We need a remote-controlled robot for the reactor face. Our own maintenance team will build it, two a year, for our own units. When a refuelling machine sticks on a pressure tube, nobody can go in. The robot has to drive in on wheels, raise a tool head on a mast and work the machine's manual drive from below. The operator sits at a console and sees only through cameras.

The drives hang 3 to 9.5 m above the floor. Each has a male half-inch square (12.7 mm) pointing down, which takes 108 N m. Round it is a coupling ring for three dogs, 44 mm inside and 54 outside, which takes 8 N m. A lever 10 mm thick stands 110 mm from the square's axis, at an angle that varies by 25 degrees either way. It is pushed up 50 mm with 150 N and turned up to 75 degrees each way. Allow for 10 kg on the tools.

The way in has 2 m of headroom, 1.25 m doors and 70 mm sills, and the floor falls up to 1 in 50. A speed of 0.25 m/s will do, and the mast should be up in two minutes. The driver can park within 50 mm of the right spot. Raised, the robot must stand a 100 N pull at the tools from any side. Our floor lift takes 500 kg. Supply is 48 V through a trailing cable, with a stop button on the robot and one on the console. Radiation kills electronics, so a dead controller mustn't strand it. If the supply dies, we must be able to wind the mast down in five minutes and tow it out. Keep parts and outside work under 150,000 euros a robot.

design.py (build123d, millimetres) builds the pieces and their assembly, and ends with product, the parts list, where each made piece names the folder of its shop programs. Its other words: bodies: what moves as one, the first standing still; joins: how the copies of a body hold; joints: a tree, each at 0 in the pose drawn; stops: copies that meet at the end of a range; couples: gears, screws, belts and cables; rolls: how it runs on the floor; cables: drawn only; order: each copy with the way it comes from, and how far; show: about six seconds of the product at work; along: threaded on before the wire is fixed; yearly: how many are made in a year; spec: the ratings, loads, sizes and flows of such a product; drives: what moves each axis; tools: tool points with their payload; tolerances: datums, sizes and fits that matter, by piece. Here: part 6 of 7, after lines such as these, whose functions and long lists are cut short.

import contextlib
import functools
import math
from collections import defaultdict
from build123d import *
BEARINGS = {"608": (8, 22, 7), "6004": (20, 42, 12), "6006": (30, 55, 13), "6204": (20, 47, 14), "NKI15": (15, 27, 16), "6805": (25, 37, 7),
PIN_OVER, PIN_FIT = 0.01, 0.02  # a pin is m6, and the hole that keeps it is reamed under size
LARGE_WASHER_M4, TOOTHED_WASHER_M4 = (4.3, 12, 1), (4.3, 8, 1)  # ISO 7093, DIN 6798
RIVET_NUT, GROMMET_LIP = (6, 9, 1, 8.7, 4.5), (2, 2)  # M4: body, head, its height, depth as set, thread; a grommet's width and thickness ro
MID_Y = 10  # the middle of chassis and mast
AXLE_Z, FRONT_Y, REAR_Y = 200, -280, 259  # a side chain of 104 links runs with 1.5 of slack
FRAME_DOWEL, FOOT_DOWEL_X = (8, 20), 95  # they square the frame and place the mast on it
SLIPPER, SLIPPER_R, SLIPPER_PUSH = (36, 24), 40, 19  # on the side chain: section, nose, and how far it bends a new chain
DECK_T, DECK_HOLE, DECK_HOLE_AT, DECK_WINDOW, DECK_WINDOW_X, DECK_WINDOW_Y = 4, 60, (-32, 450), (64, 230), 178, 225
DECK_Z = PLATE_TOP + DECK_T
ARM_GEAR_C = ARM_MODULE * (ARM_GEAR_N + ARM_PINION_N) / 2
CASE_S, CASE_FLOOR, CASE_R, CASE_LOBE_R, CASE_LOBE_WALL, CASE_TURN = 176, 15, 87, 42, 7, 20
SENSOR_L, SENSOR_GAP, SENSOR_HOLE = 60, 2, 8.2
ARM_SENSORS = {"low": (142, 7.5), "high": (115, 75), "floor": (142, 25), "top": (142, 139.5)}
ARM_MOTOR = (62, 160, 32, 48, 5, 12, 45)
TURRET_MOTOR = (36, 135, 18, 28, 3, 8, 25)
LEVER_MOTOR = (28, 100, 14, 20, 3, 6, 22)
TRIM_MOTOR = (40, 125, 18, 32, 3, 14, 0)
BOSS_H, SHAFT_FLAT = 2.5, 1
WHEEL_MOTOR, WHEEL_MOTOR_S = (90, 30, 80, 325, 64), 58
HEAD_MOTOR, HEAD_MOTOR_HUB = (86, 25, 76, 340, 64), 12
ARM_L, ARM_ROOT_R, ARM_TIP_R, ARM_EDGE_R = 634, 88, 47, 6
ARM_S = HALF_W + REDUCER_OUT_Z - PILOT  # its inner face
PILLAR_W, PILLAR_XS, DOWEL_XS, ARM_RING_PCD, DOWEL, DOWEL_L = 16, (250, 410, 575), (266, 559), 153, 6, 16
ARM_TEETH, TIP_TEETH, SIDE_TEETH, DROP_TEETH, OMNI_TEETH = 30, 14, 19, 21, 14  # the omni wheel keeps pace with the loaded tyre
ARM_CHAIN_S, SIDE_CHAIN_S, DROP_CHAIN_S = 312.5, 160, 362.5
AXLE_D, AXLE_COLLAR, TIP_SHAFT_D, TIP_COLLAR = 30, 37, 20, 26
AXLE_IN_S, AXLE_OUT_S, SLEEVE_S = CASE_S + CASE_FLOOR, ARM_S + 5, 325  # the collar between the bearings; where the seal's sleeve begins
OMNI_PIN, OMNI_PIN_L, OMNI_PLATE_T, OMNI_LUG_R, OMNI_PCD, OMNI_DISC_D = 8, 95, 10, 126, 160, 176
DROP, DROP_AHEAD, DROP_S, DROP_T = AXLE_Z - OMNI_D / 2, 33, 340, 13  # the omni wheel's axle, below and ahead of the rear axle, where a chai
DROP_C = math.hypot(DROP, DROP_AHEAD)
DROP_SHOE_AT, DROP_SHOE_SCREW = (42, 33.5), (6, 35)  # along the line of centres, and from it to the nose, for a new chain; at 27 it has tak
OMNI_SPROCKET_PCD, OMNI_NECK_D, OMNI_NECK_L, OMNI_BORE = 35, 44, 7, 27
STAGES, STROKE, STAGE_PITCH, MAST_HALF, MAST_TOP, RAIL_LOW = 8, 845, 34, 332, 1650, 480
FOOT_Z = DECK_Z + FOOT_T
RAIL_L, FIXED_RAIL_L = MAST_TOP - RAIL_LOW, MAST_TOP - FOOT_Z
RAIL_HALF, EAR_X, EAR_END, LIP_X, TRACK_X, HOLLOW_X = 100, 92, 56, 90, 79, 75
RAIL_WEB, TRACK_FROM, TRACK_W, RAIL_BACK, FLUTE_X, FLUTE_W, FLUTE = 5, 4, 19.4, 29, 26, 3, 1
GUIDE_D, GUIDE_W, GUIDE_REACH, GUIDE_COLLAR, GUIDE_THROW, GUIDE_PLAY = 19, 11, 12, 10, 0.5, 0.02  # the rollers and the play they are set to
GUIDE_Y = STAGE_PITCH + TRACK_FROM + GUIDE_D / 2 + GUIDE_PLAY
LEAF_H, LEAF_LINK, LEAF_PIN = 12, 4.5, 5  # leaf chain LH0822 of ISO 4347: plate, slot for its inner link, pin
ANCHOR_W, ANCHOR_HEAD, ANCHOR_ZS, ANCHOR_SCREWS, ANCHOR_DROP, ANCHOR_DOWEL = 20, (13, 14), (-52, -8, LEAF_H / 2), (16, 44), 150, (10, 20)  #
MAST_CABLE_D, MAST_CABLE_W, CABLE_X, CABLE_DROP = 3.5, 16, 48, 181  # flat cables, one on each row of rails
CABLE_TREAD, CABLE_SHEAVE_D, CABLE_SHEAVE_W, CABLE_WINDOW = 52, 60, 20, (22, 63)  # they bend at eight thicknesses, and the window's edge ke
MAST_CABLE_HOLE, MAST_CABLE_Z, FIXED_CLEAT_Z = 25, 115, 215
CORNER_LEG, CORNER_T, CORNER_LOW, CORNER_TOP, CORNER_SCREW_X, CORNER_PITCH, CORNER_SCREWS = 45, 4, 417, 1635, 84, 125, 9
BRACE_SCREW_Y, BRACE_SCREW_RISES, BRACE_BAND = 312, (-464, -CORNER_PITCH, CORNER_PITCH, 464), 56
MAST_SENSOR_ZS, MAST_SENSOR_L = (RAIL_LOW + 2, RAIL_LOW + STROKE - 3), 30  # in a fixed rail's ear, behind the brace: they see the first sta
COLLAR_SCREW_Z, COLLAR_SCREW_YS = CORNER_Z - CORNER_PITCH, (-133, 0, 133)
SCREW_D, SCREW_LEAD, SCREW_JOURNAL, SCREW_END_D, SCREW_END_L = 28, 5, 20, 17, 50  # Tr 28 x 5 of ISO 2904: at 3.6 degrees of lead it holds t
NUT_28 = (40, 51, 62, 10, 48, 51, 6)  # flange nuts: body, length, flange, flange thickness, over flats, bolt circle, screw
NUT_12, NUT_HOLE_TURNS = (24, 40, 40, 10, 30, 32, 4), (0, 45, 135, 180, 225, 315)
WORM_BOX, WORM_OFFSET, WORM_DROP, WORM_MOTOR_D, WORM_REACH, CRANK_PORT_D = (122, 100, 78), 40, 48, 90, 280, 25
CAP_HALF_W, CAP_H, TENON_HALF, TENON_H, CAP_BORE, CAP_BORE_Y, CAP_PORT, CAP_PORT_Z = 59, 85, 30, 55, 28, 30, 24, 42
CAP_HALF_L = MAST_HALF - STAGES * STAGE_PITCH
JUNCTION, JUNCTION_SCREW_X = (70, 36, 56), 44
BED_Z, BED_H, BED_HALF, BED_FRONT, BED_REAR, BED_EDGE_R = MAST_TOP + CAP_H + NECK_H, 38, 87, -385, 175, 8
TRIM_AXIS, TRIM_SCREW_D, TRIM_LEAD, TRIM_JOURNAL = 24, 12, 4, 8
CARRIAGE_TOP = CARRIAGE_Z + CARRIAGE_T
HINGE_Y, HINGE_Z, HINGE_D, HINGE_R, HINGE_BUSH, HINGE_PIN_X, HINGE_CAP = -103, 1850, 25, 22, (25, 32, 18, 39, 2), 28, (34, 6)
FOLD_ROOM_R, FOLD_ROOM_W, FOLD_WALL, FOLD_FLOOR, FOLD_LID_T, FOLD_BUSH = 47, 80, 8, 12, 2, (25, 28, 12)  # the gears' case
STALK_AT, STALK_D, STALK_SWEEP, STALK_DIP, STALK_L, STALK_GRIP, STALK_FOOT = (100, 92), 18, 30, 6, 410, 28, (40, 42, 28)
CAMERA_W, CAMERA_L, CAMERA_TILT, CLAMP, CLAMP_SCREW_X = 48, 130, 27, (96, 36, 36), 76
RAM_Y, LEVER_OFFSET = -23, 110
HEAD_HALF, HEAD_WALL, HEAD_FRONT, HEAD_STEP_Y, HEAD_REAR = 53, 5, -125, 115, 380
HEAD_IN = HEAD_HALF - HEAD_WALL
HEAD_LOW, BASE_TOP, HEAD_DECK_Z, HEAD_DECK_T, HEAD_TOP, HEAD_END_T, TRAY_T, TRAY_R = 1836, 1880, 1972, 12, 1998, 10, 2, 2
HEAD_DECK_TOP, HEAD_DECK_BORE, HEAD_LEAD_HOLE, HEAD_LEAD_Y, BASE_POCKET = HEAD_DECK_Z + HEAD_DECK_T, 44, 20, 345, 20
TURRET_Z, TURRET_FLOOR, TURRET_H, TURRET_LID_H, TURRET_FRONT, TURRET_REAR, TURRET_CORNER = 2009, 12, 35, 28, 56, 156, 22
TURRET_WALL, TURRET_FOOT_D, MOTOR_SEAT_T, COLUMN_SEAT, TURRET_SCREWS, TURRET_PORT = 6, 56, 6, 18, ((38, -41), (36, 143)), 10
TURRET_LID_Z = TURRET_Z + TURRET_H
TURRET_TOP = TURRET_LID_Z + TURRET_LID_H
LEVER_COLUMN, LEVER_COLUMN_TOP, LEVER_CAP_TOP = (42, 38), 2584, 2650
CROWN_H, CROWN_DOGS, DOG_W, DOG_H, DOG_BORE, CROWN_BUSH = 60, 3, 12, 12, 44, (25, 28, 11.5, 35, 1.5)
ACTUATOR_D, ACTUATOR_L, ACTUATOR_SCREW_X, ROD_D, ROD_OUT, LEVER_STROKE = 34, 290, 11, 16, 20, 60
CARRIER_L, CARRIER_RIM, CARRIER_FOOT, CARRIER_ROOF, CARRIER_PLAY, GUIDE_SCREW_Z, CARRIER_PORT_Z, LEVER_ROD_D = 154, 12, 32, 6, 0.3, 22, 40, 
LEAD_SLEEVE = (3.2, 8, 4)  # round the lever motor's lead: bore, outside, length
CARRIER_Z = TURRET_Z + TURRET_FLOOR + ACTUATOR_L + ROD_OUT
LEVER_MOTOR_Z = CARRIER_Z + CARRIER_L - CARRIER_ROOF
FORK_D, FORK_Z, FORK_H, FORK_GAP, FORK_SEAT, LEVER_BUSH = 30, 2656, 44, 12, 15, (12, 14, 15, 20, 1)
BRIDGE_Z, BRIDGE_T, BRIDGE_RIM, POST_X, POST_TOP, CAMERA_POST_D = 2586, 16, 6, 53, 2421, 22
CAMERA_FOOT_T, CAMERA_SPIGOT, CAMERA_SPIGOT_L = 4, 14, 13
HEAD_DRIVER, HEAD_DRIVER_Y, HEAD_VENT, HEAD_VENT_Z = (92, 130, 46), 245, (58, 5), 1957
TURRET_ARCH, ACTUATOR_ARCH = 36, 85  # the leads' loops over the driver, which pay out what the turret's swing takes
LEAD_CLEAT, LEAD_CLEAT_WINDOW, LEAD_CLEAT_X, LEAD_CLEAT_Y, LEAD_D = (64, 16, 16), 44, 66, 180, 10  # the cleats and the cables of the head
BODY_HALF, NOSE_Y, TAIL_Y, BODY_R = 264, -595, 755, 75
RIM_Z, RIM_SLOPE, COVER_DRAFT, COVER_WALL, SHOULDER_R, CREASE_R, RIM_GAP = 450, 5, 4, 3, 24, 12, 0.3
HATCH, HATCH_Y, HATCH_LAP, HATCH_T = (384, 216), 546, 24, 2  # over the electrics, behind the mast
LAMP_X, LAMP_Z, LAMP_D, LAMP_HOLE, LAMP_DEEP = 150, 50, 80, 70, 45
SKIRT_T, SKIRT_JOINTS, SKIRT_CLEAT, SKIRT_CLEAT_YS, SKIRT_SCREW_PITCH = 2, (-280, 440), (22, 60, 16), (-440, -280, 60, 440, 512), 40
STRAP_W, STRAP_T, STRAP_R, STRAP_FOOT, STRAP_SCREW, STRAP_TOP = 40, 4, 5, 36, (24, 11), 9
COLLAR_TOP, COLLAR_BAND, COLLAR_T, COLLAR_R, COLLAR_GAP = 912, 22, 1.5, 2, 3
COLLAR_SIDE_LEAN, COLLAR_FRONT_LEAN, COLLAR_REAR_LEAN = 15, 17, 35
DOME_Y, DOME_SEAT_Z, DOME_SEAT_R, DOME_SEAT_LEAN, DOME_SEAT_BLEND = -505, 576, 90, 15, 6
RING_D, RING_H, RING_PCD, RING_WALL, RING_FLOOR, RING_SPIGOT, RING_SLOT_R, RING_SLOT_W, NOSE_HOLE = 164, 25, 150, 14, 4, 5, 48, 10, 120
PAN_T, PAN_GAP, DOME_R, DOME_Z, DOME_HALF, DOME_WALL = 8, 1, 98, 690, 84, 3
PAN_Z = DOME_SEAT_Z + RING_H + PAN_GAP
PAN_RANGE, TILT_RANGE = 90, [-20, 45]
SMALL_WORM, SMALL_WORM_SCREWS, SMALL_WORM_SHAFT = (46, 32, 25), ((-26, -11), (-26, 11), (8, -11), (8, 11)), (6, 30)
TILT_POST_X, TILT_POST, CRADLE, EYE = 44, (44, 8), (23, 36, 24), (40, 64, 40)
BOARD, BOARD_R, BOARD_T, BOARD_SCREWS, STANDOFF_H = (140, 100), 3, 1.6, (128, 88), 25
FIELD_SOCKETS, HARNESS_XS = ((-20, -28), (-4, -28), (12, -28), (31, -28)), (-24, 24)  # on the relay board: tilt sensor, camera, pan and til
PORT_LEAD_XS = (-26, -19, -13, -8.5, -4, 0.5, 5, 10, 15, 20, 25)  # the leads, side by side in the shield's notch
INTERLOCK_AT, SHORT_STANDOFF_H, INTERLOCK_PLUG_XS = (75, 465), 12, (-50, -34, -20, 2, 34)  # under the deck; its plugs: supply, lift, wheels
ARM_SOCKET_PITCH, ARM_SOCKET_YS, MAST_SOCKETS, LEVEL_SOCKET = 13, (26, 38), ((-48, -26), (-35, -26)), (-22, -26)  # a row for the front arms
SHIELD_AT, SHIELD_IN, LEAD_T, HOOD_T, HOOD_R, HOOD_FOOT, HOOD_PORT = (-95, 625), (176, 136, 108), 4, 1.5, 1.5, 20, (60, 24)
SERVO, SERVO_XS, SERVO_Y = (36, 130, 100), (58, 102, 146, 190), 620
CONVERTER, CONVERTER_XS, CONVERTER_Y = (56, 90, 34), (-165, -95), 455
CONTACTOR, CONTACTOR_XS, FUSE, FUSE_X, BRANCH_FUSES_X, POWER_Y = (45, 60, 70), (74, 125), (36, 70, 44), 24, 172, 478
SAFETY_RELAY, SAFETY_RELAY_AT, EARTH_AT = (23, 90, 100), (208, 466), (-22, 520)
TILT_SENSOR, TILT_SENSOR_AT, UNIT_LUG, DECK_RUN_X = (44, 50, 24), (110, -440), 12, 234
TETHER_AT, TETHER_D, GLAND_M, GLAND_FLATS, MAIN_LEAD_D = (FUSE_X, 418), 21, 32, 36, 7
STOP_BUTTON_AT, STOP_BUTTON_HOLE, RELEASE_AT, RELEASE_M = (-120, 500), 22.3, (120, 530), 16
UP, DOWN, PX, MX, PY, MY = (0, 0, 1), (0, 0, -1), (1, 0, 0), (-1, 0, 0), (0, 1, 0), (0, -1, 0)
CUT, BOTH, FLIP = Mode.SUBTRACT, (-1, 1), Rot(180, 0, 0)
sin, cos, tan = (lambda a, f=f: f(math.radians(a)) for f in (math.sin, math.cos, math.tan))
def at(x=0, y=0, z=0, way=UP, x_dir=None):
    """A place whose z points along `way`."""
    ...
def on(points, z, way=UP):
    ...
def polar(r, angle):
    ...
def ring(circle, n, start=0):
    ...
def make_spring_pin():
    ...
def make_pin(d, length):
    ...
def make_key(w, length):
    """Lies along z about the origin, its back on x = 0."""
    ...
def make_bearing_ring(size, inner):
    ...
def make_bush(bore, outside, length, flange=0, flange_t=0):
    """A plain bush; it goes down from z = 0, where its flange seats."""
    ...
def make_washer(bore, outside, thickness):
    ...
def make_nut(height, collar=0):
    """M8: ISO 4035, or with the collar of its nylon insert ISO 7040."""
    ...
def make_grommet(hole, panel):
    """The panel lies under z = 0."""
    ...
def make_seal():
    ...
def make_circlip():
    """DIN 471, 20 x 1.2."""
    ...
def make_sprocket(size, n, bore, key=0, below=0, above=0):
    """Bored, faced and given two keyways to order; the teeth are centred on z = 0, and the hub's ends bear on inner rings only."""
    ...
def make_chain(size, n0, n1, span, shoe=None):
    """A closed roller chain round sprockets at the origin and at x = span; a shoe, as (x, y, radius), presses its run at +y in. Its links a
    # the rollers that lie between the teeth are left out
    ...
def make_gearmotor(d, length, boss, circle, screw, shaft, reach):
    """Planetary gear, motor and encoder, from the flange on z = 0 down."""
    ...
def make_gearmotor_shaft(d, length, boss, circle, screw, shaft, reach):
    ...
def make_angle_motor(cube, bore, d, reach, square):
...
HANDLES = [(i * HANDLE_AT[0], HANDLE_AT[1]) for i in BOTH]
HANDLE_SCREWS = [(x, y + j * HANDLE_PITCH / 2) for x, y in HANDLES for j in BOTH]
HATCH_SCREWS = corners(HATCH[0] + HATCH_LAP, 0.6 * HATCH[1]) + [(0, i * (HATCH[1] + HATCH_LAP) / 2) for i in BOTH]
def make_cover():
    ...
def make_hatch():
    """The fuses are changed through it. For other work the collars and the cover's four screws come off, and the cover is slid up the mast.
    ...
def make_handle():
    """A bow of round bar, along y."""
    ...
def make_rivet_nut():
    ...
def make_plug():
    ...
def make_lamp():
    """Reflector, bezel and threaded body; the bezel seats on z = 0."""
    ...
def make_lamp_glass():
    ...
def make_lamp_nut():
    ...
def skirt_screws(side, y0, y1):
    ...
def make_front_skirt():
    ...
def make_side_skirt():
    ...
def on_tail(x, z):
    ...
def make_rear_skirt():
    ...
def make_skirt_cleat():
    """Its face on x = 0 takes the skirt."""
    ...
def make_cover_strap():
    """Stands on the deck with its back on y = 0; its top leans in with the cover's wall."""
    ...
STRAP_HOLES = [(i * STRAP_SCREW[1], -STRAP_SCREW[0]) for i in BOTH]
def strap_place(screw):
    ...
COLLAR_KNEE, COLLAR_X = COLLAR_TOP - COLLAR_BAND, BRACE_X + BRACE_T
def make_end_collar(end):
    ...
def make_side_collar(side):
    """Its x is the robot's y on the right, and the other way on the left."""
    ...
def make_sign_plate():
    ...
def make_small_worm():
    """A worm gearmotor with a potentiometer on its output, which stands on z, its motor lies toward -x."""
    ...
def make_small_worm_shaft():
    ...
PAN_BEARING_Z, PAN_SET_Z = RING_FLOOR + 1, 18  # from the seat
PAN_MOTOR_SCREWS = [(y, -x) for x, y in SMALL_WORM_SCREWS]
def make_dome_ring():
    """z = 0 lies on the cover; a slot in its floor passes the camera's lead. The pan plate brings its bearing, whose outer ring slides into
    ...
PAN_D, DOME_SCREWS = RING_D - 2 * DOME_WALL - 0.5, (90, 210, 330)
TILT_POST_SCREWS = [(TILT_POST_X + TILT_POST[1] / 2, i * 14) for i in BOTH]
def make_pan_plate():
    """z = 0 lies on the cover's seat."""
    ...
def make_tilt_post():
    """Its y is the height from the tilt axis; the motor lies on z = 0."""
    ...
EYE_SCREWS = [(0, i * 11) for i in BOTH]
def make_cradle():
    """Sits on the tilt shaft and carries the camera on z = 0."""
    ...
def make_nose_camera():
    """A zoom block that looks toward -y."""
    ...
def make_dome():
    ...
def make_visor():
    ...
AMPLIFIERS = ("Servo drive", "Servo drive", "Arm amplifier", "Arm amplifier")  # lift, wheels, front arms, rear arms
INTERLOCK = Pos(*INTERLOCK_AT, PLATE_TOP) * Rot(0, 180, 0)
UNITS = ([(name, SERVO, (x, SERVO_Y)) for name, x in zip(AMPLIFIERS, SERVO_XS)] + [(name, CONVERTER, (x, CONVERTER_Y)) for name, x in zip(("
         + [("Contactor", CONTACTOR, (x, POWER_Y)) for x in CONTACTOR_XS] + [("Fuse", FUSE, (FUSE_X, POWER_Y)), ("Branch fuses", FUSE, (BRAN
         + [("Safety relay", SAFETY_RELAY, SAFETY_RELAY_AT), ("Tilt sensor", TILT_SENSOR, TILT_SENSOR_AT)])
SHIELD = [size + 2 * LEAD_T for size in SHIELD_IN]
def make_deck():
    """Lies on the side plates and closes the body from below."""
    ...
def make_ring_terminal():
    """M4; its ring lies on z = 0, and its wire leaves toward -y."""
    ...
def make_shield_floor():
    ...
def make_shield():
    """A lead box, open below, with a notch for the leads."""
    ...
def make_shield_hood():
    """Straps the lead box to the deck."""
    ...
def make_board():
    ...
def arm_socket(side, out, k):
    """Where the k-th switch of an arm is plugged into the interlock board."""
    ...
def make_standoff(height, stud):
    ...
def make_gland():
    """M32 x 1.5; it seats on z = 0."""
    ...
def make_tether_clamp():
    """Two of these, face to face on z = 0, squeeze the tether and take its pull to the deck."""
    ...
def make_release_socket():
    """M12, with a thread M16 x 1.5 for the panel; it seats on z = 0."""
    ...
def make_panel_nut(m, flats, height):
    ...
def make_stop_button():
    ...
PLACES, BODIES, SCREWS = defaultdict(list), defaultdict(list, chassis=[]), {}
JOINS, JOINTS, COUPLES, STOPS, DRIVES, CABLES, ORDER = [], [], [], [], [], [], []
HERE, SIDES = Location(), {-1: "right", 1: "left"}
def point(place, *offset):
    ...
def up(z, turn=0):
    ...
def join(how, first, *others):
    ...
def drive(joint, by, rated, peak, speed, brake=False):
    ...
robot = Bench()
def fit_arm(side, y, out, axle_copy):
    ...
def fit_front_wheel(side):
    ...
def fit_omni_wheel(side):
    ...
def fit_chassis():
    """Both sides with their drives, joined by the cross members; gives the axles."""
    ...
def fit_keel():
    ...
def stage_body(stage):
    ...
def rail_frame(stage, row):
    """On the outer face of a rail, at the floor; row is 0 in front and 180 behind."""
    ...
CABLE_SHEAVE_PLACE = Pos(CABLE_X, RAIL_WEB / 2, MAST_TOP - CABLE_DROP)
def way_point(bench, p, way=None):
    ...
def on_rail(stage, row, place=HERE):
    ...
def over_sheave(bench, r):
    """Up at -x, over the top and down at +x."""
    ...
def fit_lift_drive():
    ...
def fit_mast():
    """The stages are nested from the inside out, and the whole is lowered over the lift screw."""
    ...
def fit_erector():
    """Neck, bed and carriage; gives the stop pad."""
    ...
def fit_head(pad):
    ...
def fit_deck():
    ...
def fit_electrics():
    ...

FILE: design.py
def fit_nose_camera(bench):
    b = bench.at(NOSE_SEAT)
    pan, tilt = b.at(body="camera pan"), b.at(up(DOME_Z - DOME_SEAT_Z), "camera tilt")
    with b.group("nose camera") as g:
        p = g.at(body=pan.body)
        g.put("Dome ring")
        panner = g.unit([("Camera motor", None, up(0, -90)), ("Camera motor shaft", pan.body, up(0, 90))], up(-RING_SPIGOT), DOWN)
        g.screw("Cap", 3, 10, on(PAN_MOTOR_SCREWS, -1))
        with p.group("pan plate") as k:
            join("press", k.put("Pan plate"), k.bearing("6805", up(PAN_BEARING_Z), pan.body, b.body, DOWN)[0])
            post = k.at(at(TILT_POST_X + TILT_POST[1], 0, DOME_Z - DOME_SEAT_Z, MX, MY))
            post.put("Tilt post", way=PY)
            k.screw("Button", 4, 16, on(TILT_POST_SCREWS, PAN_Z - DOME_SEAT_Z, DOWN))
            by = post.unit([("Camera motor", None), ("Camera motor shaft", tilt.body)], up(0, 90), DOWN)
            post.screw("Cap", 3, 10, on([(y, x) for x, y in SMALL_WORM_SCREWS], TILT_POST[1] - 3))
            with k.at(up(DOME_Z - DOME_SEAT_Z), tilt.body).group("nose camera block", MX) as e:
                c = e.at(at(EYE[0] / 2, 0, 0, PX, UP))
                e.put("Nose camera")
                c.put("Cradle")
                c.screw("Cap", 3, 12, on(EYE_SCREWS, 8))
            k.at(up(DOME_Z - DOME_SEAT_Z), tilt.body).screw("Set", 4, 10, [at(EYE[0] / 2 + CRADLE[0] / 2 - 4, 0, SMALL_WORM_SHAFT[0] / 2 - SHAFT_FLAT + 10)])
        p.screw("Set", 4, 10, [at(0, SMALL_WORM_SHAFT[0] / 2 - SHAFT_FLAT + 10, PAN_SET_Z, PY)])
        with p.at(up(DOME_Z - DOME_SEAT_Z)).group("dome") as k:
            join("glue", k.put("Dome"), k.put("Visor", way=(0, -1, 0.4)))
        p.screw("Button", 3, 8, [at(*polar(RING_D / 2, a), PAN_Z + PAN_T / 2 - DOME_SEAT_Z, (cos(a), sin(a), 0), UP) for a in DOME_SCREWS])
    tilt.joint(tilt.body, pan.body, Pos(TILT_POST_X, 0, 0), way=MX, range=TILT_RANGE)
    drive(tilt.body, by, 1, 2, 30)
    b.screw("Button", 4, 10, on(ring(RING_PCD, 4, 45), -COVER_WALL, DOWN))
    pan.joint(pan.body, "chassis", range=[-PAN_RANGE, PAN_RANGE])
    drive(pan.body, panner, 1, 2, 30)


def fit_covers():
    for screw in COVER_SCREWS:
        robot.put("Cover strap", strap_place(screw))
        robot.screw("Button", 4, 8, [strap_place(screw) * p for p in on(STRAP_HOLES, STRAP_T)])
    robot.put("Front skirt", way=MY, travel=400)
    with robot.group("rear skirt", PY, 400) as g:
        g.put("Rear skirt")
        for piece, nut, place in (("Tether gland", "Gland nut", on_tail(*TETHER_AT)), ("Stop button", "Stop button nut", on_tail(*STOP_BUTTON_AT)),
                                  ("Release socket", "Release socket nut", on_tail(*RELEASE_AT))):
            g.put(piece, place)
            g.put(nut, place * up(-SKIRT_T) * FLIP)
    for side in BOTH:
        robot.put("Side skirt", Pos((side - 1) * (BODY_HALF + SKIRT_IN) / 2, 0, 0), way=(side, 0, 0), travel=10, then=(0, 0, 900))
        robot.screw("Button", 5, 10, skirt_screws(side, NOSE_Y, TAIL_Y))
    with robot.group("cover", tuple(RIM.z_dir), 60, (0, 0, 1400)) as g:
        cover = g.put("Cover", RIM.location)
        join("snap", cover, *g.many("Plug", PLUGS))
        join("crimp", cover, *g.at(HATCH_SEAT).many("Rivet nut", on(HATCH_SCREWS, 0), travel=20))
        for place in LAMPS:
            join("glue", *g.unit([("Lamp", None), ("Lamp glass", None)], place))  # cemented as sold
            g.put("Lamp nut", place, DOWN, 400)
        fit_nose_camera(g)
    robot.many("Large washer", COVER_SCREWS, travel=10)
    robot.screw("Black", 4, 8, [screw * up(LARGE_WASHER_M4[2]) for screw in COVER_SCREWS])
    for side in BOTH:
        c = robot.at(at(side * COLLAR_X, MID_Y, COLLAR_KNEE, (side, 0, 0), (0, -side, 0)))
        c.put(f"{SIDES[side].title()} collar")
        c.screw("Button", 4, 6, on([(y, COLLAR_KNEE - COLLAR_SCREW_Z) for y in COLLAR_SCREW_YS], COLLAR_T))
        c.screw("Button", 4, 10, on([(i * BRACE_SCREW_Y, COLLAR_KNEE - COLLAR_SCREW_Z) for i in BOTH], COLLAR_T))
    for end, name in ((1, "Rear collar"), (-1, "Front collar")):
        c = robot.at(at(0, MID_Y + end * CORNER_Y, COLLAR_KNEE, (0, end, 0), (end, 0, 0)))
        panel = c.put(name, travel=5, then=(0, -300, 0))
        c.screw("Button", 4, 10, on([(i * CORNER_SCREW_X, COLLAR_KNEE - COLLAR_SCREW_Z) for i in BOTH], COLLAR_T))
    join("glue", panel, c.put("Sign plate", Rot(COLLAR_FRONT_LEAN, 0, 0) * Pos(0, 2, COLLAR_T)))
    hatch = robot.at(HATCH_SEAT * up(RIVET_NUT[2]))
    with hatch.group("hatch") as g:
        g.put("Hatch")
        g.many("Handle", on(HANDLES, HATCH_T))
        g.screw("Button", 4, 10, on(HANDLE_SCREWS, 0, DOWN))
    hatch.screw("Button", 4, 12, on(HATCH_SCREWS, HATCH_T))


AXLES = fit_chassis()
fit_deck()
fit_lift_drive()
fit_keel()
fit_mast()
fit_electrics()
fit_covers()
for side in BOTH:
    for (y, out), axle_copy in zip(PIVOTS, AXLES[side]):
        fit_arm(side, y, out, axle_copy)
WHEELS = [fit(side) for side in BOTH for fit in (fit_front_wheel, fit_omni_wheel)]
fit_head(fit_erector())


# ================================================================ cables
def way(body, d, *corners_on_way):
    """Points with their directions along a run of straights, with bends of four diameters."""
    p = [Vector(c) for c in corners_on_way]
    ahead = [(b - a).normalized() for a, b in zip(p, p[1:])]
    marks = [(p[0], ahead[0])]
    for c, u, v in zip(p[1:], ahead, ahead[1:]):
        half = u.get_angle(v) / 2
        leg, inward = 4 * d * tan(half), (v - u).normalized()
        marks += [(c - u * leg, u), *([(c + inward * 4 * d * (1 / cos(half) - 1), (u + v).normalized())] if half > 25 else []), (c + v * leg, v)]
    return [[body, [round(x, 2) for x in spot], [round(x, 4) + 0 for x in along]] for spot, along in marks + [(p[-1], ahead[-1])]]


def cable(d, *runs, finish="black rubber"):
    CABLES.append({"d": d, "finish": finish, "through": sum(runs, [])})


def lead(d, *corners_on_way, body="chassis", finish="black rubber"):
    cable(d, way(body, d, *corners_on_way), finish=finish)


def terminal(piece, x=0, y=0, n=0):
    """On top of an electric unit."""
    return (PLACES[piece][n] * Pos(x, y, next(size[2] for name, size, _ in UNITS if name == piece))).position


def amplifier(n, x, y):
    return terminal(AMPLIFIERS[n], x, y, n % 2)


def raised(spot, z):
    return spot.X, spot.Y, z


def link(d, a, b, z, finish="black rubber"):
    lead(d, a, raised(a, z), raised(b, z), b, finish=finish)


def board_z(level):
    return DECK_Z + SHORT_STANDOFF_H + BOARD_T / 2 + level * (STANDOFF_H + BOARD_T)


def to_board(k):
    """The last corners of the k-th lead that comes down before the shield and goes through its notch to the relay board's front edge."""
    (x0, y0), x = SHIELD_AT, PORT_LEAD_XS[k]
    return [(x0 + x, y0 - SHIELD[1] / 2 - 22, board_z(0)), (x0 + x, y0 - BOARD[1] / 2, board_z(0))]

def wire_platform():
    (x, z), loft, under = TETHER_AT, DECK_Z + SERVO[2] + 50, 300
    lead(TETHER_D, (-760, 1250, TETHER_D / 2), (-300, 1280, TETHER_D / 2), (x, 1080, TETHER_D / 2), (x, 900, z), (x, POWER_Y + FUSE[1] / 2, z))
    plus = [(terminal("Fuse", -8, 27), terminal("Contactor", 12, -18)), (terminal("Contactor", -12, 18), terminal("Contactor", 12, -18, 1)), (terminal("Contactor", -12, 18, 1), terminal("Branch fuses", 8, -27))]
    for k, (a, b) in enumerate([*plus, (terminal("Fuse", 8, 27), terminal("Branch fuses", -8, 27))]):
        link(MAIN_LEAD_D, a, b, loft - 40 + 10 * (k == 3), "red rubber" if k < 3 else "black rubber")
    link(6, terminal("Converter 12 V", -12, 25), terminal("Fuse", -8, -27), loft - 60)
    x, y, z = *EARTH_AT, DECK_Z + TOOTHED_WASHER_M4[2] + 2.8
    lead(4, (x, y - 21.8, z), (x, y - 36, z + 10), (FUSE_X - FUSE[0] / 2, y - 44, z + 16), finish="#4f9a2f rubber")
    for n in range(len(SERVO_XS)):
        link(8, terminal("Branch fuses", 8, 12 * n - 15), amplifier(n, 0, -52), loft)
        link(3, amplifier(n, 6, 54), amplifier(n + 1, -6, 54) if n + 1 < len(SERVO_XS) else terminal("Fuse", 8, -15), loft - 20)
    for k, piece in enumerate(("Converter 24 V", "Converter 12 V")):
        link(5, terminal("Fuse", -8, 10 * k), terminal(piece, 0, -25), loft - 70)
    starts = [(6, terminal("Converter 24 V", 0, 25)), (6, terminal("Converter 12 V", 12, 25)), (4, terminal("Fuse", -8, -15)), (3, terminal("Safety relay", 0, 35)), (4, amplifier(0, -6, 54))]
    for k, (d, start) in enumerate(starts):
        lead(d, start, raised(start, loft - 10), (*to_board(k)[0][:2], loft - 10), *to_board(k))
    for level, x in enumerate(HARNESS_XS, 1):
        (x0, y0), edge = SHIELD_AT, SHIELD_AT[1] + BOARD[1] / 2
        lead(3, (x0 + x, edge, board_z(0)), (x0 + x, edge + 14, board_z(0)), (x0, edge + 14, board_z(level)), (x0, edge, board_z(level)))
    link(4, terminal("Fuse", 8, 0), terminal("Safety relay", 0, -35), loft - 10)
    for n in range(len(CONTACTOR_XS)):
        link(3, terminal("Safety relay", 0, 10 * n - 20), terminal("Contactor", 0, 0, n), loft - 20)
    stop, release = (on_tail(*STOP_BUTTON_AT) * up(-39)).position, (on_tail(*RELEASE_AT) * up(-12)).position
    for i in BOTH:  # one for each of the button's contacts
        link(3, stop + Vector(5 * i, 0, 9.8), terminal("Safety relay", 0, 15 + 5 * i), loft + 10)
    for n, i in enumerate(BOTH):
        end = amplifier(n, 0, 44)
        lead(3, release + Vector(3 * i, 0, 0), (release.X + 3 * i, 710, release.Z), raised(end, release.Z), end)
    spots = iter([(DECK_HOLE_AT[0] + x, DECK_HOLE_AT[1] + y) for x, y in ring(20, 5) + ring(42, 10)])

    def through_deck(d, start, *rest):
        spot = next(spots)
        lead(d, start, raised(start, loft), (*spot, loft), (*spot, under), *rest)

    y = MID_Y + WORM_REACH - 20
    through_deck(8, amplifier(0, 0, 0), (-50, 390, under), (-50, y, CRANK_Z), (WORM_OFFSET - WORM_MOTOR_D / 2, y, CRANK_Z))
    for side in BOTH:
        x, end = side * (WHEEL_MOTOR_S + WHEEL_MOTOR[0] / 2), side * (CASE_S - ARM_MOTOR[1] + 54)
        through_deck(8, amplifier(1, 0, 15 * side), (x, 390, under), (x, 200, under), (x, 120, AXLE_Z), (x, FRONT_Y + WHEEL_MOTOR[3], AXLE_Z))
        for n, (y, out) in enumerate(PIVOTS, 2):
            y_motor, z_motor = about_pivot(y, out, ARM_GEAR_C, CASE_TURN)
            through_deck(8, amplifier(n, 0, 15 * side), *([(side * 125, 390, under), (side * 125, -250, under)] if out < 0 else []), (end, y_motor, under), (end, y_motor, z_motor + ARM_MOTOR[0] / 2))
    for x, (d, start) in zip(INTERLOCK_PLUG_XS, [(6, terminal("Converter 24 V", 12, 25)), *((4, amplifier(n, 0, 32)) for n in range(len(AMPLIFIERS)))]):
        plug, before = (on_interlock(x, -BOARD[1] / 2 - gap, BOARD_T / 2) for gap in (0, 27))
        through_deck(d, start, raised(before, under), before, plug)


def on_interlock(x, y, z=BOARD_T):
    return (INTERLOCK * Pos(x, y, SHORT_STANDOFF_H + z)).position


def wire_interlock():
    """The arms' switches, the mast's and the tilt sensor's level contact; their leads run back under the cross members and come up to the board's sockets."""
    def plug_in(spot, *corners_on_way):
        socket, (x, _, z) = on_interlock(*spot), corners_on_way[-1]
        lead(3, *corners_on_way, (x, socket.Y, z), raised(socket, z), socket)

    for side in BOTH:
        for y, out in PIVOTS:
            lane = side * (205 + 2 * out)
            for k, spot in enumerate(ARM_SENSORS.values()):
                u, z = about_pivot(y, out, *spot)
                over_case = [(lane, u, 298 + 3 * k)] if z < AXLE_Z + CASE_R else []
                plug_in(arm_socket(side, out, k), (side * (ARM_S - SENSOR_GAP - SENSOR_L), u, z), (lane, u, z), *over_case)
    tail, y, under = TRACK_X + SENSOR_GAP + MAST_SENSOR_L, MID_Y + MAST_HALF - GUIDE_Y, 320
    plug_in(MAST_SOCKETS[0], (tail, y, MAST_SENSOR_ZS[0]), (160, y, MAST_SENSOR_ZS[0]), (160, y, under))
    plug_in(MAST_SOCKETS[1], (tail + 1.5, y, MAST_SENSOR_ZS[1]), (tail + 1.5, y, 590), (165, y, 590), (165, y, under - 4))
    level = terminal("Tilt sensor", 8, 0)
    plug_in(LEVEL_SOCKET, level, raised(level, level.Z + 20), (190, -300, level.Z + 20), (190, -300, under))


def wire_nose():
    """Lamps, tilt sensor and nose camera; the leads run along the deck beside the mast's foot."""
    def from_board(k, side, *rest):
        """The lamps' leads start at the relay board's front edge, the others at its sockets."""
        (x, y, z), edge = to_board(5 + k)
        out = [edge, (x, y, z)]
        if k > 1:
            a, b = SHIELD_AT[0] + FIELD_SOCKETS[k - 2][0], SHIELD_AT[1] + FIELD_SOCKETS[k - 2][1]
            out = [(a, b, z + BOARD_T / 2), (a, b, z + 12.5), (x, edge[1], z + 12.5), (x, y, z + 12.5)]
        return way("chassis", 3, *out, (x, y, DECK_Z + 56), (side * DECK_RUN_X, y, DECK_Z + 56), (side * DECK_RUN_X, 380, DECK_Z + 28), (side * DECK_RUN_X, -380, DECK_Z + 28), *rest)

    for k, (side, lamp) in enumerate(zip(BOTH, LAMPS)):
        cable(3, from_board(k, side, (lamp * up(-LAMP_DEEP - 30)).position, (lamp * up(-LAMP_DEEP)).position))
    sensor = terminal("Tilt sensor")
    cable(3, from_board(2, 1, raised(sensor, sensor.Z + 20), sensor))
    motor = (0, DOME_Y + SMALL_WORM[0] + 11, DOME_SEAT_Z - RING_SPIGOT - SMALL_WORM[2] / 2)
    cable(3, from_board(4, -1, (0, -400, motor[2]), motor))
    slot, inside = DOME_Y - RING_SLOT_R, PAN_Z + PAN_T + 14
    to_slot = (-40, slot + 10, 470), (0, slot, 470), (0, slot, 500)
    cable(3, from_board(5, -1, *to_slot), way("camera pan", 3, (0, slot, PAN_Z), (0, slot, inside + 4), (TILT_POST_X + 20, DOME_Y - 30, inside + 4), (TILT_POST_X + 20, DOME_Y - 12, inside + 12)))
    cable(3, from_board(3, -1, *to_slot), way("camera pan", 3, (0, slot, PAN_Z), (0, slot, inside), (0, DOME_Y + 10, inside)), way("camera tilt", 3, (0, DOME_Y + EYE[1] / 2 + 14, DOME_Z), (0, DOME_Y + EYE[1] / 2, DOME_Z)))


def wire_mast():
    """Power climbs the rear rails and the signals climb the front ones. Each span hangs over a sheave of an odd stage, between two cleats, so its length never changes."""
    d, z, top, bight = MAST_CABLE_D, FOOT_Z + MAST_CABLE_Z - 6, MAST_TOP + CAP_PORT_Z, 4 * MAST_CABLE_D
    outside, inside, middle = -d / 2, RAIL_WEB + d / 2, RAIL_WEB / 2
    power, signals = terminal("Branch fuses", -8, -25), terminal("Fuse", 8, -27)
    feeds = {180: [power, raised(power, z), (-CABLE_X, 400, z)],
             0: [signals, raised(signals, z), (DECK_RUN_X - 10, 395, z), (DECK_RUN_X - 10, 330, DECK_Z + 16), (DECK_RUN_X - 10, -380, DECK_Z + 16), (CABLE_X, -380, z)]}
    for k, (row, feed) in enumerate(feeds.items()):
        foot = lambda y, height: point(rail_frame(0, row), CABLE_X, y, height)
        runs = [way("chassis", d, *feed, foot(inside + 12, z), foot(inside + 12, z + 30), foot(inside, FOOT_Z + FIXED_CLEAT_Z - 30), foot(inside, FOOT_Z + FIXED_CLEAT_Z + 20))]
        for stage in range(2, STAGES + 1, 2):
            b = on_rail(stage, row, Pos(CABLE_X, 0, RAIL_LOW))
            runs += [over_sheave(on_rail(stage - 1, row, CABLE_SHEAVE_PLACE * up(0, 90)), (CABLE_TREAD + d) / 2),
                     [way_point(b, (0, y, rise), course) for y, rise, course in ((outside, 60, DOWN), (outside, 12, DOWN), (middle - bight, -26, DOWN), (middle, -26 - bight, PY),
                                                                                 (middle + bight, -26, UP), (inside, 12, UP), (inside, 60, UP))]]
        x, y = 10 * k - 5, MID_Y + CAP_BORE_Y
        cable(d, *runs, way(b.body, d, point(b.frame, 0, inside, 100), point(b.frame, 0, inside, RAIL_L - 270), (x, y, MAST_TOP - 120), (x, y, top), (x, MID_Y + CAP_HALF_L + JUNCTION[1] - 10, top)))


def wire_head():
    top, face, z0, grey = stage_body(STAGES), MID_Y + CAP_HALF_L + JUNCTION[1], MAST_TOP + CAP_PORT_Z, "#c9ccd2 rubber"
    lead(6, (24, face, z0 + 14), (24, 330, z0 + 14), (0, 330, BED_Z + TRIM_AXIS), (0, BED_REAR + TRIM_MOTOR[1], BED_Z + TRIM_AXIS), body=top)

    def slack(d, k):
        """From the box, in a loop long enough for the carriage's whole run, to the cleats."""
        x, z, y, lying = -24 + 14 * (k % 3), z0 + 14 - 24 * (k // 3), LEAD_CLEAT_Y + (-16, -5, 5, 12, 17)[k], CARRIAGE_TOP + 5.2
        return [[top, [x, face, z], [0, 1, 0]], [top, [x - 30, 200 + 8 * k, z - 8 - k], [-0.5, 0.86, -0.1]], ["trim", [-150 - 3 * k, 315 + 9 * k, 1735 - 4 * k], [-0.6, 0, 0.8]],
                ["trim", [-165 - 3 * k, 235 + 4 * k, 1820 - 2 * k], [0.2, -0.93, 0.3]]], (-80, y, lying)

    for k in range(2):  # the arch beside the head pays out what the fold takes
        loop, start = slack(LEAD_D, k)
        x, y, z = HEAD_HALF + 5.2, HEAD_CLEAT_AT[0] + 11 * k - 14, HEAD_TOP - 6 - 11 * k
        cable(LEAD_D, loop, way("trim", LEAD_D, start, (140 + 11 * k, *start[1:]), (150 + 11 * k, 150, 1985), (110 + 11 * k, 40, 1985), (78, 0, 1890 - 11 * k), (78, -40, 1890 - 11 * k)),
              way("fold", LEAD_D, (x, y, HEAD_CLEAT_AT[1] - 14), (x + 3 * k, y, z), (x + 4, HEAD_DRIVER_Y - 60 + 30 * k, z), (x + 40, HEAD_DRIVER_Y + 30 * k, HEAD_DECK_TOP + 20), (HEAD_DRIVER[0] / 2, HEAD_DRIVER_Y + 30 * k + 30, HEAD_DECK_TOP + 20)))
    loop, start = slack(8, 2)
    x, (y, z) = FOLD_MOTOR_X + HEAD_MOTOR[0] / 2, FOLD_PINION_AT
    cable(8, loop, way("trim", 8, start, (x, *start[1:]), (x, y + 70, z - 120), (x, y + 70, z - HEAD_MOTOR[3] - 40), (x, y, z - HEAD_MOTOR[3] - 40), (x, y, z - HEAD_MOTOR[3])))
    for k, (side, camera) in enumerate(zip(BOTH, PLACES["Camera"]), 3):
        loop, start = slack(4, k)
        stalk = PLACES["Stalk"][k - 3]
        behind = lambda s: (stalk * up(s)).position + Vector(0, 14, -4)
        over = [(-30, *start[1:]), (-30, 130, start[2] + 3), (-125, 132, start[2] + 3)] if side < 0 else [(150, *start[1:])]
        round_the_back = [(camera * Pos(x, 0, -CAMERA_L / 2 - gap)).position for x, gap in ((side * 60, 25), (10, 25), (10, 0))]
        cable(4, loop, way("trim", 4, start, *over, behind(100), behind(STALK_L - 60), *round_the_back))
    driver, motor_z = HEAD_DECK_TOP + HEAD_DRIVER[2], BASE_TOP + HEAD_MOTOR[0] / 2
    lead(6, (0, HEAD_DRIVER_Y + 50, driver), (0, HEAD_DRIVER_Y + 50, driver + 26), (0, HEAD_LEAD_Y + 4, driver + 26), (0, HEAD_LEAD_Y + 4, motor_z), (0, RAM_Y + HEAD_MOTOR[3], motor_z), body="fold", finish=grey)
    x, y, low = HEAD_IN - 12, LASER_LEAD_AT[1], HEAD_LOW + 8
    lead(2, (12, HEAD_DRIVER_Y + 50, driver), (12, HEAD_DRIVER_Y + 50, driver + 12), (6, HEAD_LEAD_Y - 4, driver + 12), (6, HEAD_LEAD_Y - 4, HEAD_DECK_Z - 14), (x, HEAD_LEAD_Y - 4, BASE_TOP + 9), (x, y, BASE_TOP + 9), (x, y, low),
         (0, RAM_Y, low), (0, RAM_Y, HEAD_LOW + BASE_POCKET + 2), body="fold", finish=grey)
    rear, column, motors = RAM_Y + TURRET_REAR, RAM_Y + LEVER_OFFSET + LEVER_COLUMN[0] / 2, TURRET_MOTOR[1] + MOTOR_SEAT_T

    def to_turret(k, *corners_on_turret, arch=TURRET_ARCH):
        x = 5 * k - 12
        return [["fold", [x, HEAD_DRIVER_Y + 20, driver], [0, 0, 1]], ["fold", [x, HEAD_DRIVER_Y - 20, driver + arch], [0, -1, 0]]] + way("turret", 3, *corners_on_turret)

    port = TURRET_Z + TURRET_FLOOR + 11
    cable(3, to_turret(0, (0, rear + 8, port), (0, RAM_Y + LEVER_OFFSET + ACTUATOR_D / 2, port), arch=ACTUATOR_ARCH), finish=grey)
    for k, ((x, y), z) in enumerate(((SWING_AT, TURRET_Z), (COUPLING_AT, TURRET_LID_Z)), 1):
        beside = 28 if k == 1 else -28
        cable(3, to_turret(k, (beside, rear, TURRET_TOP + 8), (beside, column - 20, TURRET_TOP + 8), (beside, column - 20, z + motors + 16), (x, RAM_Y + y, z + motors + 16), (x, RAM_Y + y, z + motors)), finish=grey)
    up_column = lambda x, z: [(x, rear + 6, TURRET_TOP + 8), (x, column + 4, TURRET_TOP + 8), (x, column + 4, z)]
    upright, slanted = PLACES["Camera"][2:]
    cable(3, to_turret(3, *up_column(12, POST_TOP - 100), (32, column + 4, POST_TOP - 70), (POST_X + 16, RAM_Y + 16, POST_TOP - 30), (POST_X + 16, RAM_Y + 16, POST_TOP + CAMERA_FOOT_T)), finish=grey)
    cable(3, to_turret(4, *up_column(-8, LEVER_COLUMN_TOP - 60), (slanted * Pos(0, 0, -CAMERA_L / 2 - 25)).position + Vector(0, 0, -30), (slanted * Pos(0, 10, -CAMERA_L / 2 - 20)).position, (slanted * Pos(0, 10, -CAMERA_L / 2)).position), finish=grey)
    port = CARRIER_Z + CARRIER_PORT_Z
    cable(3, to_turret(5, *up_column(4, port - 200)), way("lever push", 3, (0, column + 6, port), (0, RAM_Y + LEVER_OFFSET + 8, port), (0, RAM_Y + LEVER_OFFSET, LEVER_MOTOR_Z - LEVER_MOTOR[1])), finish=grey)


wire_platform()
wire_interlock()
wire_nose()
wire_mast()
wire_head()


def copies(piece, shape):
    return [place * shape for place in PLACES[piece]]


if __name__ == "__main__":
    assembly = Compound(children=[
        *copies("Side plate", make_side_plate()),  # Side plate
        *copies("Reducer", make_reducer_housing()),  # Reducer
        *copies("Reducer output", make_reducer_output()),  # Reducer output
        *copies("Reducer input", make_reducer_input()),  # Reducer input
        *copies("Arm gear", make_arm_gear()),  # Arm gear
        *copies("Gear case", make_gear_case()),  # Gear case
        *copies("Arm motor", make_gearmotor(*ARM_MOTOR)),  # Arm motor
        *copies("Arm motor shaft", make_gearmotor_shaft(*ARM_MOTOR)),  # Arm motor shaft
        *copies("Arm pinion", make_arm_pinion()),  # Arm pinion
        *copies("Front axle", make_front_axle()),  # Front axle
        *copies("Side sprocket", make_sprocket("08B", SIDE_TEETH, AXLE_D, 8, SIDE_CHAIN_S - WHEEL_MOTOR_S - WHEEL_MOTOR[0], AXLE_IN_S - BEARINGS["6006"][2] - SIDE_CHAIN_S)),  # Side sprocket
        *copies("Rear axle", make_rear_axle()),  # Rear axle
        *copies("Side chain", make_chain("08B", SIDE_TEETH, SIDE_TEETH, REAR_Y - FRONT_Y, (SLIPPER_Y - FRONT_Y, SLIPPER_NOSE_Z - AXLE_Z, SLIPPER_R))),  # Side chain
        *copies("Wheel motor", make_angle_motor(*WHEEL_MOTOR)),  # Wheel motor
        *copies("Wheel motor output", make_angle_motor_output(*WHEEL_MOTOR[:2], 0)),  # Wheel motor output
        *copies("End washer", make_end_washer()),  # End washer
        *copies("Limit switch", make_proximity_switch(SENSOR_L)),  # Limit switch
        *copies("Switch nut", make_nut(4)),  # Switch nut
        *copies("Nose rib", make_nose_rib()),  # Nose rib
        *copies("Drop post", make_drop_post()),  # Drop post
        *copies("Cross member", make_cross_member()),  # Cross member
        *copies("Dowel 8x20", make_pin(*FRAME_DOWEL)),  # Dowel 8x20
        *copies("Chain slipper", make_chain_slipper()),  # Chain slipper
        *copies("Deck", make_deck()),  # Deck
        *copies("Deck grommet", make_grommet(DECK_HOLE, DECK_T)),  # Deck grommet
        *copies("Skirt cleat", make_skirt_cleat()),  # Skirt cleat
        *copies("Mast foot", make_mast_foot()),  # Mast foot
        *copies("Rail shoe", make_rail_shoe()),  # Rail shoe
        *copies("Buffer", make_buffer()),  # Buffer
        *copies("Lift screw", make_lift_screw()),  # Lift screw
        *copies("Lift nut", make_flange_nut(*NUT_28, SCREW_D)),  # Lift nut
        *copies("Yoke beam", make_yoke_beam()),  # Yoke beam
        *copies("Thrust housing", make_thrust_housing()),  # Thrust housing
        *copies("Taper cone", make_taper_ring(True)),  # Taper cone
        *copies("Taper cup", make_taper_ring(False)),  # Taper cup
        *copies("Lock nut", make_lock_nut()),  # Lock nut
        *copies("Lift motor", make_lift_motor()),  # Lift motor
        *copies("Lift motor output", make_lift_motor_output()),  # Lift motor output
        *copies("Crank guide", make_crank_guide()),  # Crank guide
        *copies("Keel member", make_keel_member()),  # Keel member
        *copies("Torque stay", make_torque_stay()),  # Torque stay
        *copies("Belly sheet", make_belly_sheet()),  # Belly sheet
        *copies("Rear belly sheet", make_belly_sheet(True)),  # Rear belly sheet
        *copies("Port plug", make_port_plug()),  # Port plug
        *copies("Stage rail", make_stage_rail()),  # Stage rail
        *copies("Anchor lug", make_anchor_lug()),  # Anchor lug
        *copies("Chain bolt", make_chain_bolt()),  # Chain bolt
        *copies("Thin nut", make_nut(4)),  # Thin nut
        *copies("Chain nut", make_nut(6.8, 2.4)),  # Chain nut
        *copies("Cable sheave", make_cable_sheave()),  # Cable sheave
        *copies("Sheave pin", make_sheave_pin()),  # Sheave pin
        *copies("Cable cleat", make_cable_cleat()),  # Cable cleat
        *copies("Mast cap", make_mast_cap()),  # Mast cap
        *copies("Guide roller", make_guide_roller()),  # Guide roller
        *copies("Eccentric roller", make_guide_roller(GUIDE_THROW)),  # Eccentric roller
        *copies("Wear pad", make_wear_pad()),  # Wear pad
        *copies("Sheave block", make_sheave_block()),  # Sheave block
        *copies("Sheave axle", make_sheave_axle()),  # Sheave axle
        *copies("Chain sheave", make_chain_sheave()),  # Chain sheave
        *copies("Chain anchor", make_chain_anchor()),  # Chain anchor
        *copies("Anchor pin", make_pin(LEAF_PIN + PIN_OVER, ANCHOR_HEAD[1])),  # Anchor pin
        *copies("Dowel 10x20", make_pin(*ANCHOR_DOWEL)),  # Dowel 10x20
        *copies("Fixed rail", make_fixed_rail()),  # Fixed rail
        *copies("Mast grommet", make_grommet(MAST_CABLE_HOLE, RAIL_WEB)),  # Mast grommet
        *copies("Tie 2", make_tie(2)),  # Tie 2
        *copies("Tie 3", make_tie(3)),  # Tie 3
        *copies("Tie 4", make_tie(4)),  # Tie 4
        *copies("Tie 5", make_tie(5)),  # Tie 5
        *copies("Tie 6", make_tie(6)),  # Tie 6
        *copies("Tie 7", make_tie(7)),  # Tie 7
        *copies("Tie 8", make_tie(8)),  # Tie 8
        *copies("Yoke plate", make_yoke_plate()),  # Yoke plate
        *copies("Top tie 1", make_top_tie(1)),  # Top tie 1
        *copies("Top tie 2", make_top_tie(2)),  # Top tie 2
        *copies("Top tie 3", make_top_tie(3)),  # Top tie 3
        *copies("Top tie 4", make_top_tie(4)),  # Top tie 4
        *copies("Top tie 5", make_top_tie(5)),  # Top tie 5
        *copies("Top tie 6", make_top_tie(6)),  # Top tie 6
        *copies("Top tie 7", make_top_tie(7)),  # Top tie 7
        *copies("Dowel 6x12", make_pin(DOWEL, 12)),  # Dowel 6x12
        *copies("Tie boss", make_tie_boss()),  # Tie boss
        *copies("Tie cleat", make_tie_cleat()),  # Tie cleat
        *copies("Corner angle", make_corner_angle()),  # Corner angle
        *copies("Brace plate", make_brace_plate()),  # Brace plate
        *copies("Mast switch", make_proximity_switch(MAST_SENSOR_L)),  # Mast switch
        *copies("Servo drive", make_box_unit(*SERVO)),  # Servo drive
        *copies("Arm amplifier", make_box_unit(*SERVO)),  # Arm amplifier
        *copies("Converter 24 V", make_box_unit(*CONVERTER)),  # Converter 24 V
        *copies("Converter 12 V", make_box_unit(*CONVERTER)),  # Converter 12 V
        *copies("Contactor", make_box_unit(*CONTACTOR)),  # Contactor
        *copies("Fuse", make_box_unit(*FUSE)),  # Fuse
        *copies("Branch fuses", make_box_unit(*FUSE)),  # Branch fuses
        *copies("Safety relay", make_box_unit(*SAFETY_RELAY)),  # Safety relay
        *copies("Tether clamp", make_tether_clamp()),  # Tether clamp
        *copies("Clamp nut", make_nut(6.8, 2.4)),  # Clamp nut
        *copies("Tilt sensor", make_box_unit(*TILT_SENSOR)),  # Tilt sensor
        *copies("Toothed washer", make_washer(*TOOTHED_WASHER_M4)),  # Toothed washer
        *copies("Ring terminal", make_ring_terminal()),  # Ring terminal
        *copies("Shield floor", make_shield_floor()),  # Shield floor
        *copies("Short standoff", make_standoff(SHORT_STANDOFF_H, DECK_T)),  # Short standoff
        *copies("Relay board", make_board()),  # Relay board
        *copies("Interlock board", make_board()),  # Interlock board
        *copies("Standoff", make_standoff(STANDOFF_H, 6)),  # Standoff
        *copies("Controller board", make_board()),  # Controller board
        *copies("Shield", make_shield()),  # Shield
        *copies("Shield hood", make_shield_hood()),  # Shield hood
        *copies("Cover strap", make_cover_strap()),  # Cover strap
        *copies("Front skirt", make_front_skirt()),  # Front skirt
        *copies("Rear skirt", make_rear_skirt()),  # Rear skirt
        *copies("Tether gland", make_gland()),  # Tether gland
        *copies("Gland nut", make_panel_nut(GLAND_M, GLAND_FLATS, 5)),  # Gland nut
        *copies("Stop button", make_stop_button()),  # Stop button
        *copies("Stop button nut", make_panel_nut(22, 27, 5)),  # Stop button nut
        *copies("Release socket", make_release_socket()),  # Release socket
        *copies("Release socket nut", make_panel_nut(RELEASE_M, 19, 3)),  # Release socket nut
        *copies("Side skirt", make_side_skirt()),  # Side skirt

        *copies("Cover", make_cover()),  # Cover
        *copies("Plug", make_plug()),  # Plug
        *copies("Rivet nut", make_rivet_nut()),  # Rivet nut
        *copies("Lamp", make_lamp()),  # Lamp
        *copies("Lamp glass", make_lamp_glass()),  # Lamp glass
        *copies("Lamp nut", make_lamp_nut()),  # Lamp nut
        *copies("Dome ring", make_dome_ring()),  # Dome ring
        *copies("Camera motor", make_small_worm()),  # Camera motor
        *copies("Camera motor shaft", make_small_worm_shaft()),  # Camera motor shaft
        *copies("Pan plate", make_pan_plate()),  # Pan plate
        *copies("Tilt post", make_tilt_post()),  # Tilt post
        *copies("Nose camera", make_nose_camera()),  # Nose camera
        *copies("Cradle", make_cradle()),  # Cradle
        *copies("Dome", make_dome()),  # Dome
        *copies("Visor", make_visor()),  # Visor
        *copies("Large washer", make_washer(*LARGE_WASHER_M4)),  # Large washer
        *copies("Right collar", make_side_collar(-1)),  # Right collar
        *copies("Left collar", make_side_collar(1)),  # Left collar
        *copies("Rear collar", make_end_collar(1)),  # Rear collar
        *copies("Front collar", make_end_collar(-1)),  # Front collar
        *copies("Sign plate", make_sign_plate()),  # Sign plate
        *copies("Hatch", make_hatch()),  # Hatch
        *copies("Handle", make_handle()),  # Handle
        *copies("Arm", make_arm()),  # Arm
        *copies("Dowel 6x16", make_pin(DOWEL, DOWEL_L)),  # Dowel 6x16
        *copies("Tip shaft", make_tip_shaft()),  # Tip shaft
        *copies("Tip sprocket", make_sprocket("08B", TIP_TEETH, TIP_SHAFT_D, 6, ARM_CHAIN_S - TIP_SPROCKET_S, TIP_BEARING_SS[1] - ARM_CHAIN_S)),  # Tip sprocket
        *copies("Arm sprocket", make_sprocket("08B", ARM_TEETH, AXLE_D, 8, ARM_CHAIN_S - AXLE_OUT_S - BEARINGS["6006"][2], SLEEVE_S - ARM_CHAIN_S)),  # Arm sprocket
        *copies("Arm chain", make_chain("08B", ARM_TEETH, TIP_TEETH, ARM_L, ROCKER_SHOE)),  # Arm chain
        *copies("Tension rocker", make_tension_rocker()),  # Tension rocker
        *copies("Chain tensioner", make_chain_tensioner()),  # Chain tensioner
        *copies("Arm lid", make_arm_lid()),  # Arm lid
        *copies("Shaft seal", make_seal()),  # Shaft seal
        *copies("Tip spacer", make_tip_spacer()),  # Tip spacer
        *copies("Tip wheel", make_tip_wheel()),  # Tip wheel
        *copies("Tip tread", make_tip_tread()),  # Tip tread
        *copies("Tip cap", make_tip_cap()),  # Tip cap
        *copies("Wheel hub", make_wheel_hub()),  # Wheel hub
        *copies("Tyre", make_tyre()),  # Tyre
        *copies("Rim", make_rim()),  # Rim
        *copies("Hub cap", make_hub_cap()),  # Hub cap
        *copies("Seal sleeve", make_seal_sleeve()),  # Seal sleeve
        *copies("Right drop plate", make_right_drop_plate()),  # Right drop plate
        *copies("Omni stub", make_omni_stub()),  # Omni stub
        *copies("Drop sprocket", make_sprocket("08B", DROP_TEETH, AXLE_D, 8, DROP_CHAIN_S - DROP_S - DROP_T, DROP_END_S - DROP_CHAIN_S)),  # Drop sprocket
        *copies("Omni hub", make_omni_hub()),  # Omni hub
        *copies("Omni spacer", make_omni_spacer()),  # Omni spacer
        *copies("Omni disc", make_omni_disc()),  # Omni disc
        *copies("Omni plate", make_omni_plate()),  # Omni plate
        *copies("Roller core", make_roller_core()),  # Roller core
        *copies("Omni roller", make_omni_roller()),  # Omni roller
        *copies("Roller pin", make_pin(OMNI_PIN, OMNI_PIN_L)),  # Roller pin
        *copies("Omni sprocket", make_sprocket("08B", OMNI_TEETH, OMNI_BORE)),  # Omni sprocket
        *copies("Spring pin 4x12", make_spring_pin()),  # Spring pin 4x12
        *copies("Dowel 4x12", make_pin(4, 12)),  # Dowel 4x12
        *copies("Circlip", make_circlip()),  # Circlip
        *copies("Omni cap", make_omni_cap()),  # Omni cap
        *copies("Drop chain", make_chain("08B", DROP_TEETH, OMNI_TEETH, DROP_C, DROP_SHOE_CURVE)),  # Drop chain
        *copies("Drop shoe", make_drop_shoe()),  # Drop shoe
        *copies("Shoe nut", make_panel_nut(DROP_SHOE_SCREW[0], 10, 3)),  # Shoe nut
        *copies("Left drop plate", make_left_drop_plate()),  # Left drop plate
        *copies("Junction box", make_junction_box()),  # Junction box
        *copies("Neck", make_neck()),  # Neck
        *copies("Bed", make_bed()),  # Bed
        *copies("Slide rail", make_slide_rail()),  # Slide rail
        *copies("Slide block", make_slide_block()),  # Slide block
        *copies("Front bed end", make_front_bed_end()),  # Front bed end
        *copies("Trim screw", make_trim_screw()),  # Trim screw
        *copies("Trim nut", make_flange_nut(*NUT_12, TRIM_SCREW_D)),  # Trim nut
        *copies("Nut block", make_nut_block()),  # Nut block
        *copies("Rear bed end", make_rear_bed_end()),  # Rear bed end
        *copies("Trim motor", make_gearmotor(*TRIM_MOTOR)),  # Trim motor
        *copies("Trim motor shaft", make_gearmotor_shaft(*TRIM_MOTOR)),  # Trim motor shaft
        *copies("Carriage", make_carriage()),  # Carriage
        *copies("Cheek", make_cheek()),  # Cheek
        *copies("Hinge bush", make_bush(*HINGE_BUSH)),  # Hinge bush
        *copies("Stalk foot", make_stalk_foot()),  # Stalk foot
        *copies("Stalk", make_stalk()),  # Stalk
        *copies("Camera clamp", make_camera_clamp()),  # Camera clamp
        *copies("Camera", make_camera()),  # Camera
        *copies("Stop pad", make_stop_pad()),  # Stop pad
        *copies("Lead cleat", make_lead_cleat()),  # Lead cleat
        *copies("Head base", make_head_base()),  # Head base
        *copies("Laser", make_laser()),  # Laser
        *copies("Ram motor", make_angle_motor(*HEAD_MOTOR)),  # Ram motor
        *copies("Ram motor output", make_angle_motor_output(*HEAD_MOTOR[:2], HEAD_MOTOR_HUB)),  # Ram motor output
        *copies("Ram spindle", make_ram_spindle()),  # Ram spindle
        *copies("Head side", make_head_side()),  # Head side
        *copies("Head front", make_head_front()),  # Head front
        *copies("Head deck", make_head_deck()),  # Head deck
        *copies("Head tray", make_head_tray()),  # Head tray
        *copies("Swivel outer ring", make_swivel_ring(False)),  # Swivel outer ring
        *copies("Swivel inner ring", make_swivel_ring(True)),  # Swivel inner ring
        *copies("Swing gear", make_swing_gear()),  # Swing gear
        *copies("Turret", make_turret()),  # Turret
        *copies("Swing motor", make_gearmotor(*TURRET_MOTOR)),  # Swing motor
        *copies("Swing motor shaft", make_gearmotor_shaft(*TURRET_MOTOR)),  # Swing motor shaft
        *copies("Turret pinion", make_turret_pinion()),  # Turret pinion
        *copies("Actuator", make_actuator()),  # Actuator
        *copies("Actuator rod", make_actuator_rod()),  # Actuator rod
        *copies("Turret lid", make_turret_lid()),  # Turret lid
        *copies("Coupling motor", make_gearmotor(*TURRET_MOTOR)),  # Coupling motor
        *copies("Coupling motor shaft", make_gearmotor_shaft(*TURRET_MOTOR)),  # Coupling motor shaft
        *copies("Camera post", make_camera_post()),  # Camera post
        *copies("Camera foot", make_camera_foot()),  # Camera foot
        *copies("Ram column", make_ram_column()),  # Ram column
        *copies("Lever column", make_lever_column()),  # Lever column
        *copies("Ram sleeve", make_ram_sleeve()),  # Ram sleeve
        *copies("Coupling tube", make_coupling_tube()),  # Coupling tube
        *copies("Coupling gear", make_coupling_gear()),  # Coupling gear
        *copies("Carrier foot", make_carrier_foot()),  # Carrier foot
        *copies("Lever carrier", make_lever_carrier()),  # Lever carrier
        *copies("Lead sleeve", make_washer(*LEAD_SLEEVE)),  # Lead sleeve
        *copies("Lever motor", make_gearmotor(*LEVER_MOTOR)),  # Lever motor
        *copies("Lever motor shaft", make_gearmotor_shaft(*LEVER_MOTOR)),  # Lever motor shaft
        *copies("Lever rod", make_lever_rod()),  # Lever rod
        *copies("Lever cap", make_lever_cap()),  # Lever cap
        *copies("Lever bush", make_bush(*LEVER_BUSH)),  # Lever bush
        *copies("Bridge", make_bridge()),  # Bridge
        *copies("Coupling crown", make_coupling_crown()),  # Coupling crown
        *copies("Crown bush", make_bush(*CROWN_BUSH)),  # Crown bush
        *copies("Lever fork", make_lever_fork()),  # Lever fork
        *copies("Camera bracket", make_camera_bracket()),  # Camera bracket
        *copies("Ram socket", make_ram_socket()),  # Ram socket
        *copies("Head driver", make_box_unit(*HEAD_DRIVER)),  # Head driver
        *copies("Hinge shaft", make_hinge_shaft()),  # Hinge shaft
        *copies("Fold case", make_fold_case()),  # Fold case
        *copies("Fold bush", make_bush(*FOLD_BUSH)),  # Fold bush
        *copies("Fold motor", make_angle_motor(*HEAD_MOTOR)),  # Fold motor
        *copies("Fold motor output", make_angle_motor_output(*HEAD_MOTOR[:2], HEAD_MOTOR_HUB)),  # Fold motor output
        *copies("Fold pinion", make_fold_pinion()),  # Fold pinion
        *copies("Fold gear", make_fold_gear()),  # Fold gear
        *copies("Fold lid", make_fold_lid()),  # Fold lid
        *copies("Dowel 8x40", make_pin(8 + PIN_OVER, 40)),  # Dowel 8x40
        *copies("Hinge cap", make_hinge_cap()),  # Hinge cap
        *copies("Hinge collar", make_hinge_collar()),  # Hinge collar
        *copies("Inner ring 608", make_bearing_ring("608", True)),  # Inner ring 608
        *copies("Inner ring 6004", make_bearing_ring("6004", True)),  # Inner ring 6004
        *copies("Inner ring 6006", make_bearing_ring("6006", True)),  # Inner ring 6006
        *copies("Inner ring 6204", make_bearing_ring("6204", True)),  # Inner ring 6204
        *copies("Inner ring NKI15", make_bearing_ring("NKI15", True)),  # Inner ring NKI15
        *copies("Inner ring 6805", make_bearing_ring("6805", True)),  # Inner ring 6805
        *copies("Inner ring 6807", make_bearing_ring("6807", True)),  # Inner ring 6807
        *copies("Key 5x30", make_key(5, 30)),  # Key 5x30
        *copies("Key 6x18", make_key(6, 18)),  # Key 6x18
        *copies("Key 6x25", make_key(6, 25)),  # Key 6x25
        *copies("Key 8x22", make_key(8, 22)),  # Key 8x22
        *copies("Key 8x25", make_key(8, 25)),  # Key 8x25
        *copies("Key 8x50", make_key(8, 50)),  # Key 8x50
